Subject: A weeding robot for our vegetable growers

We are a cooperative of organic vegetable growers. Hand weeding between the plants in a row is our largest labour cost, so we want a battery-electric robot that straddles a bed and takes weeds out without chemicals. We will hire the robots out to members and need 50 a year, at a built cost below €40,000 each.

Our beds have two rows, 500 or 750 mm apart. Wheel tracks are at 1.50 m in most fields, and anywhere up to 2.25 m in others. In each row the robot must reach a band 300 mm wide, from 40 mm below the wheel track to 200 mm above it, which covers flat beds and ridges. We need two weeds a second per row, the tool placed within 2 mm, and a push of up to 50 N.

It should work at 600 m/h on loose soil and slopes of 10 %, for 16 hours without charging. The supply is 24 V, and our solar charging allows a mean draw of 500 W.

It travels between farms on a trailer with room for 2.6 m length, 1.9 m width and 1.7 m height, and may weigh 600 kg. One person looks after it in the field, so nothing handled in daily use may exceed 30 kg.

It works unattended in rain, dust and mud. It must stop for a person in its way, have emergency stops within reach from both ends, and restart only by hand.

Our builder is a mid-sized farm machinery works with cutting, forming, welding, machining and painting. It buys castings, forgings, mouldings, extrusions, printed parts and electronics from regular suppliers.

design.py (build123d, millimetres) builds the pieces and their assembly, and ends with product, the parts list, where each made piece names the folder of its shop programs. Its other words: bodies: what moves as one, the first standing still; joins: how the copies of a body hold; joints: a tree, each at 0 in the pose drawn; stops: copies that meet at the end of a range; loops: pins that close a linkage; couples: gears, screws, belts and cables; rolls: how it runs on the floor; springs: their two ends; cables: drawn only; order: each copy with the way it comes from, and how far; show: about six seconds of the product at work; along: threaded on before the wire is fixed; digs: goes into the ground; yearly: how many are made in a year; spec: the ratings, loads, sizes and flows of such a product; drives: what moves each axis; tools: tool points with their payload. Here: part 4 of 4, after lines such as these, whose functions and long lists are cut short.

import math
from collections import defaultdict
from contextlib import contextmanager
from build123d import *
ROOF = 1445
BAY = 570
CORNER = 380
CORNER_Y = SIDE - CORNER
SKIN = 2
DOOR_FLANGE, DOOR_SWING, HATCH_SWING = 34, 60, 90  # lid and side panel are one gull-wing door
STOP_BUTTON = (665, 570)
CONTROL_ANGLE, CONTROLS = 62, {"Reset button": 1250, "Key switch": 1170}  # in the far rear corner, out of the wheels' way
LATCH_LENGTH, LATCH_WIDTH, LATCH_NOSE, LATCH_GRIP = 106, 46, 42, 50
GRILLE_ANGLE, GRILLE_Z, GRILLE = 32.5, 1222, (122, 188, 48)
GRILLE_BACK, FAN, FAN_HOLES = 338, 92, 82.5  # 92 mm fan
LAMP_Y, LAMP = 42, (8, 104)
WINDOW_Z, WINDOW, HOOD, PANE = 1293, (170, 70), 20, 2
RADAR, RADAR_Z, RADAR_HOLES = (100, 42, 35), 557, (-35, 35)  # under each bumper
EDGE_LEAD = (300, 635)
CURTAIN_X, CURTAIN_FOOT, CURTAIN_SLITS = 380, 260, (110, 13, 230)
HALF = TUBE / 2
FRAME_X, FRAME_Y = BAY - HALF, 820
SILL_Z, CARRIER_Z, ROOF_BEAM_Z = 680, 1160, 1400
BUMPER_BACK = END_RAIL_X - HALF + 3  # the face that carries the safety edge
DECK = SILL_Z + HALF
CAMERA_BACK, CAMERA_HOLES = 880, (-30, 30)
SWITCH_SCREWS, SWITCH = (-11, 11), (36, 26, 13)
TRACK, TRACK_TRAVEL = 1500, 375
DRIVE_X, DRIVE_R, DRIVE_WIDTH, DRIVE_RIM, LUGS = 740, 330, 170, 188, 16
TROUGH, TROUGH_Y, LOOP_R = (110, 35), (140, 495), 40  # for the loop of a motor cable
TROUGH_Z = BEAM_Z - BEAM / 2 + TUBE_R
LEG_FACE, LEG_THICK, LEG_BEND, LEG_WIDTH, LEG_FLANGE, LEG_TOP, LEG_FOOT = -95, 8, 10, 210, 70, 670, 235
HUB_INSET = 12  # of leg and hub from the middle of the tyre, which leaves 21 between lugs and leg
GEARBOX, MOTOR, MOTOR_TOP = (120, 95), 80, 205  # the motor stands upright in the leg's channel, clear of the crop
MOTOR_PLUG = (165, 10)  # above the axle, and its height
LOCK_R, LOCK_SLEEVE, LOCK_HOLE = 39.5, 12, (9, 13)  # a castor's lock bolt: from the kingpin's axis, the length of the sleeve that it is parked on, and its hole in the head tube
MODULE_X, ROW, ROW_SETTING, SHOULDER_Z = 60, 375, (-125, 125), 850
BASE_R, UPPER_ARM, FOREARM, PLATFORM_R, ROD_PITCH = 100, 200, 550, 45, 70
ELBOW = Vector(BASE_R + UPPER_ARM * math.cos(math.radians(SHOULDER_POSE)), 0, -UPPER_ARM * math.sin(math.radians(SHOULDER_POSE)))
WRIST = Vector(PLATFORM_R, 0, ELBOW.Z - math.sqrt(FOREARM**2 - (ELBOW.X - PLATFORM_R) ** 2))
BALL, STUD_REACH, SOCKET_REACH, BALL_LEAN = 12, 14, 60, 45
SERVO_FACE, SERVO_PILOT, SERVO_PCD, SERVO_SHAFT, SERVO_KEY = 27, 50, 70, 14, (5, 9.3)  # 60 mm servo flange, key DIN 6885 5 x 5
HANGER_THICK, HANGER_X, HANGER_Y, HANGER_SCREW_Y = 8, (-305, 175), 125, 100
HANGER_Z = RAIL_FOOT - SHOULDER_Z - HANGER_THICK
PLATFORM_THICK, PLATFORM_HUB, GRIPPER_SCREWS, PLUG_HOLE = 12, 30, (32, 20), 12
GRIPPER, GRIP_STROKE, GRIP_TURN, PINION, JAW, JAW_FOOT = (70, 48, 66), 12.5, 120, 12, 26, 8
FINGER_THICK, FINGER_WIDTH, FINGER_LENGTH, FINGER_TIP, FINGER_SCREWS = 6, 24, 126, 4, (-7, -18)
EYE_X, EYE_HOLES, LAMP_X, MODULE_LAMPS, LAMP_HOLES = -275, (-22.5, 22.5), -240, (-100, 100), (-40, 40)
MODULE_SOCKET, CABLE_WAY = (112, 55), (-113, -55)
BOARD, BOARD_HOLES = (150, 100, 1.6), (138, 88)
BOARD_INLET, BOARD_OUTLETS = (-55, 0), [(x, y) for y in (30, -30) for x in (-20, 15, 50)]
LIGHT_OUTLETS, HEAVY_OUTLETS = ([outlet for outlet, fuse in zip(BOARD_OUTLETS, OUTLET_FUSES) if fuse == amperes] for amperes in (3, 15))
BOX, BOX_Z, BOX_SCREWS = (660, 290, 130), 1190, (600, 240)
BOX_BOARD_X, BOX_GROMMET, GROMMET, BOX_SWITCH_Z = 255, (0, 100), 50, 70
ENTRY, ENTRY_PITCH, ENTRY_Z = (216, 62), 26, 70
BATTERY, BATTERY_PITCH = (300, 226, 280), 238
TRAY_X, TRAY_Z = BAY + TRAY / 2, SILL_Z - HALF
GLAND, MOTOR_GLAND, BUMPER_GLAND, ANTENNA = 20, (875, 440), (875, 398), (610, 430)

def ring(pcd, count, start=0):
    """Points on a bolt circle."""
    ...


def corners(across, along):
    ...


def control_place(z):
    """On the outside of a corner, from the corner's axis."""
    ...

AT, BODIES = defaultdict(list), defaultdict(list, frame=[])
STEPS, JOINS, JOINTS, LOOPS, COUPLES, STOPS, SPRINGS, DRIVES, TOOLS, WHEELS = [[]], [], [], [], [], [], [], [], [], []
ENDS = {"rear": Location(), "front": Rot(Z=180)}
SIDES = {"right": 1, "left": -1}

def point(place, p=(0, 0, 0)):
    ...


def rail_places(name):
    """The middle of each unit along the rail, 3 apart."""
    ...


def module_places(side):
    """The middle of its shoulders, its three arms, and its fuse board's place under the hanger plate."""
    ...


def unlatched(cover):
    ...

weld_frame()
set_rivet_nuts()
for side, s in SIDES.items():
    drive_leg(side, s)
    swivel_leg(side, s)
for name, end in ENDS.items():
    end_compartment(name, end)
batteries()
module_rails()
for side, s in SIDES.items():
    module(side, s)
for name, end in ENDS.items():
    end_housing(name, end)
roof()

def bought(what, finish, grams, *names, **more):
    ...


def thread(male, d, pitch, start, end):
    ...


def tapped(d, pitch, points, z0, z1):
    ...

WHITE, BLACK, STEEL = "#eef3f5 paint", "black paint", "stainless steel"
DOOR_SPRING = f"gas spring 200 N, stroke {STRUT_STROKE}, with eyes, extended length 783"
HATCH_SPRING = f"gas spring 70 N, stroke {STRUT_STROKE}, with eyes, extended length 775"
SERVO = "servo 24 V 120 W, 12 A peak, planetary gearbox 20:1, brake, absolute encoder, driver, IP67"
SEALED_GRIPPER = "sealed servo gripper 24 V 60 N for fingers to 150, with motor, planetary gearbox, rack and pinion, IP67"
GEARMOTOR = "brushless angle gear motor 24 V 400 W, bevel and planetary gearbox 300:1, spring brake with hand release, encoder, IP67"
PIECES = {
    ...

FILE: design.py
    **bought("T-slot nut M8, slot 8", "zinc steel", 15, "T-nut", threads=tapped(8, 1.25, [(0, 0)], 1, 10.5)),
    **bought("T-slot bar with two M8, slot 8", "zinc steel", 170, "T-slot bar", threads=tapped(8, 1.25, [(-HANGER_SCREW_Y, 0), (HANGER_SCREW_Y, 0)], 1, 10.5)),
    **bought(DOOR_SPRING, BLACK, 380, "Gas spring tube"),
    **bought(DOOR_SPRING, "chrome", 280, "Gas spring rod"),
    **bought(HATCH_SPRING, BLACK, 380, "Hatch spring tube"),
    **bought(HATCH_SPRING, "chrome", 280, "Hatch spring rod"),
    **bought("ribbed tube plug 40 x 40", "black plastic", 8, "Tube plug", material="LDPE"),
    **bought("heavy washer DIN 7349 M6", STEEL, 5, "Wide washer M6"),
    **bought(f"spacer sleeve 8.4 x 16 x {LOCK_SLEEVE}", STEEL, 14, "Lock sleeve"),
    **{name: {"bought": "self-adhesive soft EPDM seal 14 x 10, cut to length", "finish": "black rubber", "material": "rubber EPDM", "grams": grams}
       for name, grams in (("Hinge seal", 65), ("Side seal", 9), ("Beam seal", 50), ("Spine seal", 80))},
    **bought("lugged wheel 6-14 on a five-hole rim", "#353537 rubber", 9000, "Drive tyre", material="rubber NR"),
    **bought("lugged wheel 6-14 on a five-hole rim", BLACK, 7500, "Drive rim"),
    **bought("implement wheel 4.00-12 on a five-hole rim", "#353537 rubber", 3500, "Swivel tyre", material="rubber NR"),
    **bought("implement wheel 4.00-12 on a five-hole rim", BLACK, 4500, "Swivel rim"),
    **bought(GEARMOTOR, BLACK, 10500, "Gearmotor"),
    **bought(GEARMOTOR, "steel", 850, "Gearmotor output"),
    **bought("die-cast hinge 76 x 66", "#dfe5e8 paint", 110, "Hinge base", "Hinge leaf"),
    **bought("flush lever compression latch", "black plastic", 70, "Latch housing", material="PA6-GF30"),
    **bought("flush lever compression latch", STEEL, 35, "Latch spindle", threads=tapped(5, 0.8, [(0, 0)], -LATCH_GRIP - 2.8, -LATCH_GRIP + 12)),
    **bought("latch cam 60", STEEL, 30, "Latch cam"),
    **bought("emergency stop button 22 mm, two opening contacts, IP67", "#d9cf2a plastic", 60, "Stop button base", threads=[thread(True, 22, 1.5, [0, 0, 0], [0, 0, -16])]),
    **bought("emergency stop button 22 mm, two opening contacts, IP67", "#d81e22 plastic", 20, "Stop button head"),
    **bought("panel nut M22 x 1.5", "black plastic", 4, "Panel nut", threads=tapped(22, 1.5, [(0, 0)], 0, 6)),
    **bought("fan 92 mm 24 V 3 W, IP68", "black plastic", 110, "Fan"),
    **bought("wire finger guard for a 92 mm fan", "chrome", 22, "Fan guard"),
    **bought("LED status lamp 24 V 2 W, IP67", "#8d9396 plastic", 12, "Status lamp"),
    **bought("LiFePO4 battery 24 V 120 Ah with management board, thermistor, fuse and reverse-current protection, IP67", "#3a4450 plastic", 26000, "Battery"),
    **bought("keyed battery plug 24 V 120 A, IP67", "#c0281e plastic", 70, "Battery plug"),
    **bought("top-hat rail TS 35 x 7.5", "zinc steel", 175, "DIN rail"),
    **bought("brushless motor controller 24 V 30 A with brake output, CAN", "#30343a paint", 700, "Motor controller"),
    **bought("contactor 24 V 150 A with mirror contact", "grey plastic", 550, "Contactor"),
    **bought("two-pole busbar block with main fuse 150 A", "#c0281e plastic", 350, "Main fuse block"),
    **bought("two-pole busbar block with branch fuses 2 x 30 A and 2 x 40 A", "#c0281e plastic", 220, "Branch fuse block"),
    **bought("magnetic safety switch 24 V, two channels, IP67", "#c0281e plastic", 55, "Door switch"),
    **bought("self-adhesive coded magnet for a safety switch", "#c0281e plastic", 10, "Door magnet"),
    **bought("pressure-sensitive safety edge 960 x 70 x 77, four wires, IP67", "#cfd8d8 plastic", 1300, "Safety edge"),
    **bought("safety radar 24 V 3 W, PL d, two outputs, IP67", "black plastic", 220, "Radar", threads=tapped(5, 0.8, [(x, 0) for x in RADAR_HOLES], 0, 12)),
    **bought("reset button 22 mm with lamp 24 V, IP67", "#2a5ac0 plastic", 35, "Reset button", threads=[thread(True, 22, 1.5, [0, 0, 0], [0, 0, -16])]),
    **bought("key switch 22 mm 24 V, two channels, IP67", "black plastic", 60, "Key switch", threads=[thread(True, 22, 1.5, [0, 0, 0], [0, 0, -16])]),
    **bought("programmable safety controller 24 V, 20 inputs, 4 outputs, manual reset, contactor monitoring", "#d9cf2a plastic", 290, "Safety controller"),
    **bought("two-pole terminal with fuse 10 A", "grey plastic", 60, "Logic fuse holder"),
    **bought("isolated DC converter 24 V 240 W", "aluminium", 700, "Converter"),
    **bought("fanless vehicle computer 24 V 30 W, two CAN ports", "#30343a paint", 1900, "Vehicle computer"),
    **bought("inertial sensor 24 V 1 W, CAN", "#e08a1e plastic", 150, "Inertial sensor"),
    **bought("cellular router with powered Ethernet switch 24 V 6 W", "#2a4a80 paint", 450, "Router"),
    **bought("battery isolator switch 24 V 150 A, IP67", "#c0281e plastic", 120, "Isolator", threads=[thread(True, 22, 1.5, [0, 0, 0], [0, 0, -16])]),
    **bought("sounder 24 V 1 W, IP67", "black plastic", 30, "Sounder", threads=[thread(True, 22, 1.5, [0, 0, 0], [0, 0, -16])]),
    **bought("snap-in cable entry plate, sixteen membranes", "grey plastic", 150, "Entry plate", material="TPE"),
    **bought("cable gland M20 x 1.5, IP68", "grey plastic", 12, "Cable gland", material="PA6", threads=[thread(True, GLAND, 1.5, [0, 0, 0], [0, 0, -14])]),

    **bought("grommet 50", "black rubber", 14, "Grommet", material="rubber EPDM"),
    **bought("stereo camera 5 W, IP65", "black plastic", 360, "Stereo camera", threads=tapped(5, 0.8, [(x, 0) for x in CAMERA_HOLES], 0, 12)),
    **bought("cellular antenna on an M20 stud, IP67", "black plastic", 60, "Antenna", threads=[thread(True, GLAND, 1.5, [0, 0, 0], [0, 0, -16])]),
    **bought("hexagon spacer M3 x 10, male-female", "brass", 2, "Board spacer", threads=[thread(True, 3, 0.5, [0, 0, 0], [0, 0, -6]), *tapped(3, 0.5, [(0, 0)], 10, 2)]),
    **bought(SERVO, BLACK, 2150, "Servo", threads=tapped(5, 0.8, ring(SERVO_PCD, 4, 45), 0, -12)),
    **bought(SERVO, "steel", 100, "Servo shaft"),
    **bought("dry-running ball joint for delta arms, 12 mm ball, M6 stud, cup with spring eye", STEEL, 13, "Ball stud", threads=[thread(True, 6, 1, [0, 0, -STUD_REACH], [0, 0, -STUD_REACH - 10])]),
    **bought("dry-running ball joint for delta arms, 12 mm ball, M6 stud, cup with spring eye", "#e4dcc0 plastic", 8, "Ball socket", material="PA6-GF30"),
    **bought("carbon fibre tube 12 x 1", "black plastic", 23, "Forearm rod"),
    **bought(SEALED_GRIPPER, "aluminium", 460, "Gripper", threads=tapped(4, 0.7, corners(*GRIPPER_SCREWS), 0, -11)),
    **bought(SEALED_GRIPPER, "steel", 10, "Gripper pinion"),
    **bought(SEALED_GRIPPER, "steel", 90, "Gripper jaw",
             threads=[thread(False, 4, 0.7, *[[GRIP_STROKE + FINGER_WIDTH / 2, y, z - GRIPPER[2] - JAW_FOOT] for y in (FINGER_THICK / 2, 10)]) for z in FINGER_SCREWS]),
    **bought("graphics processor in a finned housing 24 V 30 W, IP67", "#30343a paint", 2200, "Processor"),
    **bought("keyed two-pole panel socket 24 V 50 A, IP67", "black plastic", 45, "Module socket", threads=[thread(True, 22, 1.5, [0, 0, 0], [0, 0, -18])]),
    **bought("keyed two-pole angle plug 24 V 50 A, IP67", "black plastic", 60, "Module plug"),
    **bought("membrane grommet 16, IP67", "black rubber", 2, "Outlet grommet", material="rubber EPDM"),
    **bought("membrane grommet 20, IP67", "black rubber", 3, "Inlet grommet", material="rubber EPDM"),
    **bought("depth camera 4 W, IP65", "aluminium", 170, "Depth camera", threads=tapped(5, 0.8, [(x, 0) for x in EYE_HOLES], 0, 12)),
    **bought("LED lamp bar 24 V 8 W, IP67", "white plastic", 140, "Lamp bar", threads=tapped(5, 0.8, [(x, 0) for x in LAMP_HOLES], 0, 12)),
}


def cable(d, *stations, body="frame", finish="black rubber"):
    """A cable through these corners, each rounded to four diameters or what its legs allow; a body's name among them holds for the corners after it."""
    bodies, points, through = [], [], []
    for station in stations:
        if isinstance(station, str):
            body = station
        else:
            bodies.append(body)
            points.append(Vector(station))
    legs = [b - a for a, b in zip(points, points[1:])]
    wanted = [0, *[max(1, 4 * d * math.tan(math.radians(min(a.get_angle(b), 150)) / 2)) for a, b in zip(legs, legs[1:])], 0]
    for k, leg in enumerate(legs):
        way, share = leg.normalized(), min(1, 0.98 * leg.length / (wanted[k] + wanted[k + 1] or 1))
        through += [(bodies[k], points[k] + way * wanted[k] * share, way), (bodies[k + 1], points[k + 1] - way * wanted[k + 1] * share, way)]
    return {"d": d, "finish": finish, "through": [[body, [round(v, 1) for v in p], [round(v, 4) for v in way]] for body, p, way in through]}


def seen(place, *points):
    return [p if isinstance(p, str) else point(place, p) for p in points]


def jog(low, high):
    """The two corners by which an upright cable steps aside between these points."""
    rise = high[2] - low[2]
    lead = min(rise / 2, math.dist(low, high) ** 2 / (4 * rise))
    return [(*low[:2], low[2] + lead), (*high[:2], high[2] - lead)]


RED, YELLOW, GREEN = "#c0281e rubber", "#d9cf2a rubber", "#3c9a48 rubber"
BOX_FLOOR, BOX_FOOT = FRAME_X - HALF, BOX_Z - BOX[1] / 2
TERMINAL_X, OVER_BOARD, OVER_UNITS = BOX_FLOOR + SKIN + 55, BOX_FLOOR + 80, BOX_FLOOR + 118
UNDER_BOX, LOWER_RUN, GROMMET_Z, UNDER_RIDGE = BOX_FOOT - 40, BOX_FOOT + 42, BOX_Z + BOX_GROMMET[1], ROOF_BEAM_Z - HALF - 18
SWITCH_BACK = (BOX_FLOOR + BOX_SWITCH_Z, BOX[0] / 2 - 30)
# Each cable's place (y, z) in the grommets and under the ridge rail
LANES = {"right feed": (7, 11), "left feed": (-7, 11), "right supply": (3, 14), "left supply": (-3, 14), "right data": (11, 10), "left data": (-11, 10),
         "logic": (0, 0), "stop": (7, 0), "CAN": (-7, 0), "camera": (13, 0), "radar": (-13, 0), "edge": (-3, -7), "status": (3, -8), "pack minus": (-5, -15), "pack plus": (5, -15), "right door": (10, -8), "left door": (-10, -8)}


def membrane(column, row):
    """(x, y) of a hole in the entry plate."""
    return BOX_FLOOR + ENTRY_Z + (row - 0.5) * ENTRY_PITCH, (column - 3.5) * ENTRY_PITCH


def rising(hole, x, y):
    """Up through a hole of the entry plate, and aside to (x, y) under the rail's units."""
    return jog((*membrane(*hole), BOX_FOOT + 5), (x, y, BOX_Z - 60))


def from_below(y, hole):
    """From under the box to the lower terminals of the unit at y."""
    return [(*membrane(*hole), UNDER_BOX), *rising(hole, TERMINAL_X, y), lower(y)[0]]


def through_box(hole):
    """From under the box, and up in front of the rail's units to the height of the grommet."""
    y = membrane(*hole)[1]
    return [(*membrane(*hole), UNDER_BOX), *rising(hole, OVER_UNITS, y), (OVER_UNITS, y, GROMMET_Z)]


def lower(y):
    """From the lower terminals of the unit at y."""
    return [(TERMINAL_X, y, BOX_Z - 60), (TERMINAL_X, y, LOWER_RUN)]


def upper(y):
    """From the upper terminals of the unit at y."""
    return [(TERMINAL_X, y, BOX_Z + 60), (TERMINAL_X, y, GROMMET_Z)]


def to_board(pad, run=GROMMET_Z):
    """From that height in the box onto a plug of its fuse board."""
    y, z = BOX_BOARD_X - pad[1], BOX_Z + pad[0]
    return [(OVER_BOARD, y, run), (OVER_BOARD, y, z), (BOX_FLOOR + 8 + BOARD[2], y, z)]


def into_bay(lane, end=1):
    """Through the grommet of the rear (1) or front (-1) box, and up to the ridge rail, which the cables are tied to."""
    y, z = LANES[lane]
    return [(end * TERMINAL_X, y, GROMMET_Z + z), (end * (470 + z), y, GROMMET_Z + z), (end * (470 + z), y, UNDER_RIDGE + z)]


def along_ridge(lane):
    return [*into_bay(lane), *into_bay(lane, -1)[::-1]]


def power_cables():
    left, first, fuses, second, branches, right, safety, logic = rail_places("rear")
    converter, computer, _, router = rail_places("front")
    front, plugs, (x, y) = ENDS["front"], TRAY_Z + SKIN + BATTERY[2] + 38, SWITCH_BACK
    runs = []
    for column, pack in ((1, -BATTERY_PITCH), (2, 0), (3, BATTERY_PITCH)):
        for row, colour in enumerate(("black rubber", RED)):
            pole, terminal = (TRAY_X - 116 + 12 * row, pack, plugs), fuses + (column - 2) * 15
            runs.append(cable(10, pole, *jog(pole, (*membrane(column, row), BOX_FOOT - 4)), *from_below(terminal, (column, row))[1:], finish=colour))
    for row, (lane, colour) in enumerate((("pack minus", "black rubber"), ("pack plus", RED))):  # from the front pack, through the front box
        pole = (TRAY_X - 116 + 12 * row, 0, plugs)
        runs.append(cable(10, *seen(front, pole, *jog(pole, (*membrane(2, row), BOX_FOOT - 4)), *through_box((2, row))[1:]), *along_ridge(lane)[::-1], *upper(fuses + 16 * row - 8)[::-1], finish=colour))
    runs += [cable(11, *upper(fuses - 15), (OVER_UNITS, fuses + 70, GROMMET_Z + 20), (OVER_UNITS, y - 50, GROMMET_Z + 20), (x, y - 50, BOX_Z + 5), (x, y, BOX_Z + 5), finish=RED),
             cable(11, (x, y, BOX_Z - 5), (x, y - 50, BOX_Z - 5), (OVER_UNITS, y - 50, LOWER_RUN), (OVER_UNITS, first + 80, LOWER_RUN), *lower(first)[::-1], finish=RED),
             cable(11, *upper(first + 10), *upper(second - 10)[::-1], finish=RED),
             cable(11, *lower(second - 14), *lower(branches + 12)[::-1], finish=RED),
             cable(11, *upper(fuses + 15), *upper(branches - 10)[::-1])]
    runs += [cable(10, *lower(branches + 6 * s - 6), *lower(drive + 25)[::-1], finish=RED) for s, drive in ((-1, left), (1, right))]
    for (side, s), drive, hole in zip(SIDES.items(), (right, left), ((4, 0), (0, 0))):
        (outer, gland), lying = MOTOR_GLAND, TROUGH_Z + SKIN + 6
        inner, bend, plug = outer - 2 * LOOP_R, TROUGH_Y[0] + 20, TRACK / 2 + LEG_FACE - LEG_THICK - HUB_INSET - GEARBOX[1] - MOTOR_PLUG[1] / 2
        runs.append(cable(12, *from_below(drive - 20, hole)[::-1], (membrane(*hole)[0], s * 415, UNDER_BOX), (700, s * 415, 900), (outer, s * gland, 760), (outer, s * gland, lying), f"{side} drive leg",
                          (outer, s * bend, lying), (inner, s * bend, lying), (inner, s * plug, lying), (inner, s * plug, DRIVE_R + MOTOR_PLUG[0]), (DRIVE_X + 15, s * plug, DRIVE_R + MOTOR_PLUG[0])))
    # Logic rail
    runs += [cable(6, (x - 7, y, BOX_Z), (x - 7, 195, BOX_Z), (x - 7, 195, LOWER_RUN), *lower(logic - 3)[::-1], finish=RED),
             cable(6, *upper(fuses), *upper(logic - 3)[::-1]),
             cable(7, *upper(logic + 3), *to_board(BOARD_INLET), finish=RED),
             cable(4, *upper(safety + 18), *to_board(LIGHT_OUTLETS[2]), finish=RED),
             cable(7, *to_board(HEAVY_OUTLETS[0])[::-1], *along_ridge("logic"), *seen(front, *upper(converter - 14)[::-1]), finish=RED)]
    runs += [cable(d, *seen(front, *upper(unit), *to_board(pad)), finish=RED) for d, unit, pad in ((7, converter + 14, BOARD_INLET), (6, computer - 60, HEAVY_OUTLETS[2]), (4, router + 28, LIGHT_OUTLETS[2]))]
    vent = Pos(BAY, CORNER_Y, GRILLE_Z) * Rot(Z=GRILLE_ANGLE)
    fan = seen(vent, (GRILLE_BACK - 25, 0, 0), (GRILLE_BACK - 75, 0, 0))
    lamp = seen(vent, (CORNER - 12, LAMP_Y, 0), (GRILLE_BACK + 12, LAMP_Y, 0), (GRILLE_BACK + 6, LAMP_Y + 10, 0), (GRILLE_BACK - 60, LAMP_Y + 10, 0))
    for end in ENDS.values():
        for start, hole, pad in zip((fan, lamp), ((0, 1), (4, 1)), LIGHT_OUTLETS):
            runs.append(cable(3, *seen(end, *start, (695, 365, GRILLE_Z), (695, 365, UNDER_BOX), (*membrane(*hole), UNDER_BOX), (*membrane(*hole), LOWER_RUN), *to_board(pad, LOWER_RUN))))
    return runs


def signal_cables():
    left, first, _, second, _, right, safety, _ = rail_places("rear")
    _, computer, inertial, router = rail_places("front")
    front, web, (x, y) = ENDS["front"], BUMPER_BACK - 10, BUMPER_GLAND

    def down_to_box(z, lane):
        return [(680, lane, z), (680, lane, UNDER_BOX)]

    def into_tray(lane):
        """From behind the bumper up through its gland, and past the batteries."""
        return [(web, y - 50, EDGE_LEAD[1] - 8), (x, y + lane, EDGE_LEAD[1] - 8), (x, y + lane, 750), (690, y + lane, UNDER_BOX)]

    stop = [(*STOP_BUTTON, ROOF - 48), (*STOP_BUTTON, 1350), *down_to_box(1350, 345)]
    edge = [(BUMPER_BACK, *EDGE_LEAD), (web - 8, *EDGE_LEAD), *into_tray(3)]
    radar = [(BUMPER_BACK, 0, RADAR_Z), (web - 12, 0, RADAR_Z), (web, 100, EDGE_LEAD[1] - 8), *into_tray(-3)]
    camera = [(CAMERA_BACK, 58, WINDOW_Z), *down_to_box(WINDOW_Z, 58)]
    # Stop circuit
    runs = [cable(5, *upper(safety - 18), *upper(contactor)[::-1], finish=YELLOW) for contactor in (first - 12, second + 12)]
    for lane, start, hole, terminal in (("stop", stop, (5, 0), -16), ("edge", edge, (6, 1), 8), ("radar", radar, (7, 0), 16)):
        runs += [cable(5, *start, *from_below(safety + terminal, hole), finish=YELLOW),
                 cable(5, *upper(safety + terminal * 0.75), *along_ridge(lane), *seen(front, *through_box(hole)[::-1], *start[::-1]), finish=YELLOW)]
    for z, hole, terminal in zip(CONTROLS.values(), ((5, 1), (6, 0)), (-8, 0)):
        back = seen(Pos(BAY, CORNER_Y) * control_place(z), (0, 0, -30), (0, 0, -80))
        runs.append(cable(5, *back, *down_to_box(z, 357 + terminal), *from_below(safety + terminal, hole), finish=YELLOW))
    for side, s in SIDES.items():
        lane, lying, plate = f"{side} door", DECK + 4, BOX_FLOOR - 10
        runs.append(cable(4, (SWITCH[0] / 2, s * (FRAME_Y + 8), lying), (CURTAIN_X + HALF, s * (FRAME_Y + 8), lying), (CURTAIN_X + HALF, s * 440, lying), (plate, s * 440, lying + 40), (plate, s * 440, 1000),
                          (plate, s * 60, 1000), (plate - 25, s * 60, GROMMET_Z - 8), (plate - 25, s * 10, GROMMET_Z - 8), into_bay(lane)[0], *upper(safety - 4 + 3 * s)[::-1], finish=YELLOW))
    # Signals
    runs += [cable(4, *seen(front, *upper(a), *upper(b)[::-1]), finish=GREEN) for a, b in ((computer + 30, inertial + 10), (computer + 50, router - 20))]
    runs += [cable(3, *seen(front, (*SWITCH_BACK, BOX_Z), (SWITCH_BACK[0], BOX_BOARD_X + 15, BOX_Z), (SWITCH_BACK[0], BOX_BOARD_X + 15, GROMMET_Z), *upper(computer + 70)[::-1])),
             cable(4, *upper(safety + 2), *along_ridge("status"), *seen(front, *upper(computer - 20)[::-1]), finish=GREEN),
             cable(5, *upper(left + 25), *along_ridge("CAN"), *seen(front, *upper(computer)[::-1]), finish=GREEN),
             cable(5, *upper(left - 25), *upper(right + 25)[::-1], finish=GREEN),
             cable(5, *seen(front, *camera, *from_below(router, (7, 1))), finish=GREEN),
             cable(5, *camera, *through_box((7, 1)), *along_ridge("camera"), *seen(front, *upper(router)[::-1]), finish=GREEN),
             cable(3, *seen(front, (*ANTENNA, TRAY_Z + 16), (*ANTENNA, UNDER_BOX), *from_below(router - 20, (3, 0))))]
    return runs


def module_cables(side, s):
    (at, arms, under), body, front = module_places(side), f"{side} module", ENDS["front"]
    top, router = HANGER_Z + HANGER_THICK, rail_places("front")[3]
    plugs, way = top + 26, CABLE_WAY[0]

    def outlet(pad, run=85):
        """From a plug of the board straight through the cover, down to that height."""
        return seen(under, (*pad, 10 + BOARD[2]), (*pad, HANGER_Z - run))

    def loop(lane, x, z):
        """Down from the ridge rail in a loop, which lets the module slide, and in under the carrier rail."""
        y, lift = LANES[lane]
        return [(MODULE_X + x, y, UNDER_RIDGE + lift), (MODULE_X + x, y + 10 * s, 1230), body, *seen(at, (x, -s * 290, z - 110), (x, -s * 190, z - 110), (x, -s * 170, z))]

    def to_processor(x, y):
        return seen(at, (x, y - s * 45, plugs + 25), (x, y, plugs), (-95, y, plugs))

    def to_servo(arm, x=0, run=100):
        return seen(arm, (BASE_R + x, SERVO_FACE + 144, run), (BASE_R + x, SERVO_FACE + 144, 42))

    def to_gripper(x):
        pivot, beside = Vector(BASE_R, 0, 0), Vector(x, -ROD_PITCH / 2 - 9, 0)
        return seen(arms[0], (15 + x, -20, 75), (15 + x, -20, -50), f"{side} arm 1", *[pivot + (ELBOW - pivot) * k + (0, -11, x) for k in (0.25, 0.7)],
                    f"{side} rod 1b", *[ELBOW + (WRIST - ELBOW) * k + beside for k in (0.15, 0.75)], f"{side} platform", (x, 0, WRIST.Z + 90), (x, 0, WRIST.Z + 14))

    (x, y), feed = MODULE_SOCKET, f"{side} feed"
    runs = [cable(12, upper(LANES[feed][0])[0], *into_bay(feed), *loop(feed, x, top + 36), point(at, (x, y - s * 34, top + 36)), finish=RED),
            cable(12, *seen(at, (x, y, top - 30), (x, y, 85)), *outlet(BOARD_INLET)[::-1], body=body, finish=RED),
            cable(6, *seen(front, *to_board(HEAVY_OUTLETS[s < 0])[::-1]), *into_bay(f"{side} supply", -1), *loop(f"{side} supply", -117, plugs + 25), *to_processor(-117, 20), finish=RED),
            cable(6, *seen(front, *upper(router + 14 + 5 * s)), *into_bay(f"{side} data", -1), *loop(f"{side} data", -124, plugs + 25), *to_processor(-124, 55), finish=GREEN),
            cable(4, *seen(at, (-95, -55, plugs), (way, -55, plugs), (way, -55, 170), (-200, 0, HANGER_Z - 15), (EYE_X + 31, 0, HANGER_Z - 15)), body=body, finish=GREEN)]
    runs += [cable(7, *outlet(pad), *to_servo(arm, run=85), body=body, finish=RED) for arm, pad in zip(arms, HEAVY_OUTLETS)]
    runs += [cable(3, *outlet(pad, 110), *seen(at, (-95, 0.62 * lamp, 110), (-140, lamp, HANGER_Z - 15), (LAMP_X + 62, lamp, HANGER_Z - 15)), body=body) for pad, lamp in zip(LIGHT_OUTLETS, MODULE_LAMPS[::-1])]
    runs.append(cable(3, *outlet(LIGHT_OUTLETS[2], 105), *to_gripper(1.5), body=body, finish=RED))
    # The CAN chain
    runs.append(cable(3, *seen(at, (-95, -20, plugs), (way - 6, -20, plugs), (way - 6, -50, plugs - 4), (way - 6, -50, 100)), *to_servo(arms[2], -6), body=body, finish=GREEN))
    runs += [cable(3, *to_servo(a, -6)[::-1], *seen(a, (-60, 140, 100)), *to_servo(b, 6), body=body, finish=GREEN) for a, b in zip(arms, arms[1:])]
    runs.append(cable(3, *to_servo(arms[0], 6)[::-1], *seen(arms[0], (20, 30, 100)), *to_gripper(-1.5), body=body, finish=GREEN))
    return runs


# Supply: four packs, 24 V, 21 A mean and 132 A with every drive at its peak; each by its own pair of leads (25 mm2) to the main fuse block (150 A), then through the isolator (35 mm2).
# Drive rail, 24 V, 126 A peak, behind two contactors (150 A) in series, to the branch fuse block; each branch is a cable of two cores:
#   each wheel's gear motor (25 A peak; fuse 30 A, 4 mm2), with its brake and encoder: its own motor controller (30 A), by a hybrid cable whose loop lies in a trough
#   each module (38 A peak, 4 A mean; fuse 40 A, 6 mm2), by a plug: its fuse board, which feeds three servos (6 A rated, 12 A peak; fuse 15 A, 1.5 mm2; driver, brake
#   and encoder built in), and the gripper and two lamps (1 A at most; fuse 3 A)
# Logic rail, 24 V 6 A, from the isolator through its own fuse (10 A) to the rear fuse board: safety controller, fan, status lamp and, along the ridge rail, the converter in the front box
#   the converter feeds the front fuse board: vehicle computer, router, both module processors, fan, status lamp
#   from the vehicle computer: inertial sensor, sounder, the CAN line to both motor controllers, and the status line of the safety controller
#   from the router: antenna, both stereo cameras (power and data), and data to the processors
#   from each processor: its depth camera, and the CAN chain through its servos to the gripper
# Stop circuit, in two channels, on the safety controller: both stop buttons, both door switches, both safety edges, the key switch, and both radars, which it also feeds.
#   Each radar watches 1500 beyond its end, and sideways past the wheels at the widest track; an edge gives way by 50, and the robot stops within 30.
#   Any of them drops both contactors, so that all brakes close. They pick up again only on the reset button, and only if their mirror contacts show that both had opened.
# The ties that hold the cables to frame, arms and rods, and the sealing plug in each box's grommet, aren't drawn
CABLES = power_cables() + signal_cables() + [run for side, s in SIDES.items() for run in module_cables(side, s)]


def pick(side, *angles):
    return {f"{side} shoulder {k}": angle for k, angle in enumerate(angles, 1)}


def tracks(wider):
    return {f"{side} {leg} leg track": wider for side in SIDES for leg in ("drive", "swivel")}


product = {
    "name": "Weeding robot",
    "yearly": 50,
    "pieces": PIECES,
    "bodies": BODIES,
    "joins": JOINS,
    "joints": JOINTS,
    "loops": LOOPS,
    "couples": COUPLES,
    "stops": STOPS,
    "springs": SPRINGS,
    "drives": DRIVES,
    "tools": TOOLS,
    "rolls": {"along": [1, 0, 0], "wheels": WHEELS},
    "digs": [f"Finger-{k}" for k in range(1, len(AT["Finger"]) + 1)],
    "cables": CABLES,
    "order": STEPS[0],
    "show": [
        {"move": {"roll": -150, **tracks(150), **unlatched("left door")}, "seconds": 0.6},
        {"move": {"roll": -450, "left door": DOOR_SWING}, "seconds": 1},
        {"move": {**pick("left", 26, 13, 31), **pick("right", 16, 33, 20)}, "seconds": 0.7},
        {"move": {"left grip": GRIP_TURN, "right grip": GRIP_TURN}, "seconds": 0.3},
        {"move": {**pick("left", -18, -7, -41), **pick("right", -7, -41, -18)}, "seconds": 0.7},
        {"move": {"left grip": 0, "right grip": 0}, "seconds": 0.3},
        {"move": {**pick("left", 16, 34, 20), **pick("right", 33, 18, 17), "roll": -600}, "seconds": 0.8},
        {"move": {**pick("left", 0, 0, 0), **pick("right", 0, 0, 0), "roll": -900, "left door": 0}, "seconds": 1},
        {"move": {"roll": -500, "left swivel": 180, "right swivel": -180, **tracks(0)}, "seconds": 1.2},
    ],
    "spec": {"size": [2050, 1700, None], "grams": 553000, "volts": 24, "watts": 500, "run_hours": 16},
}
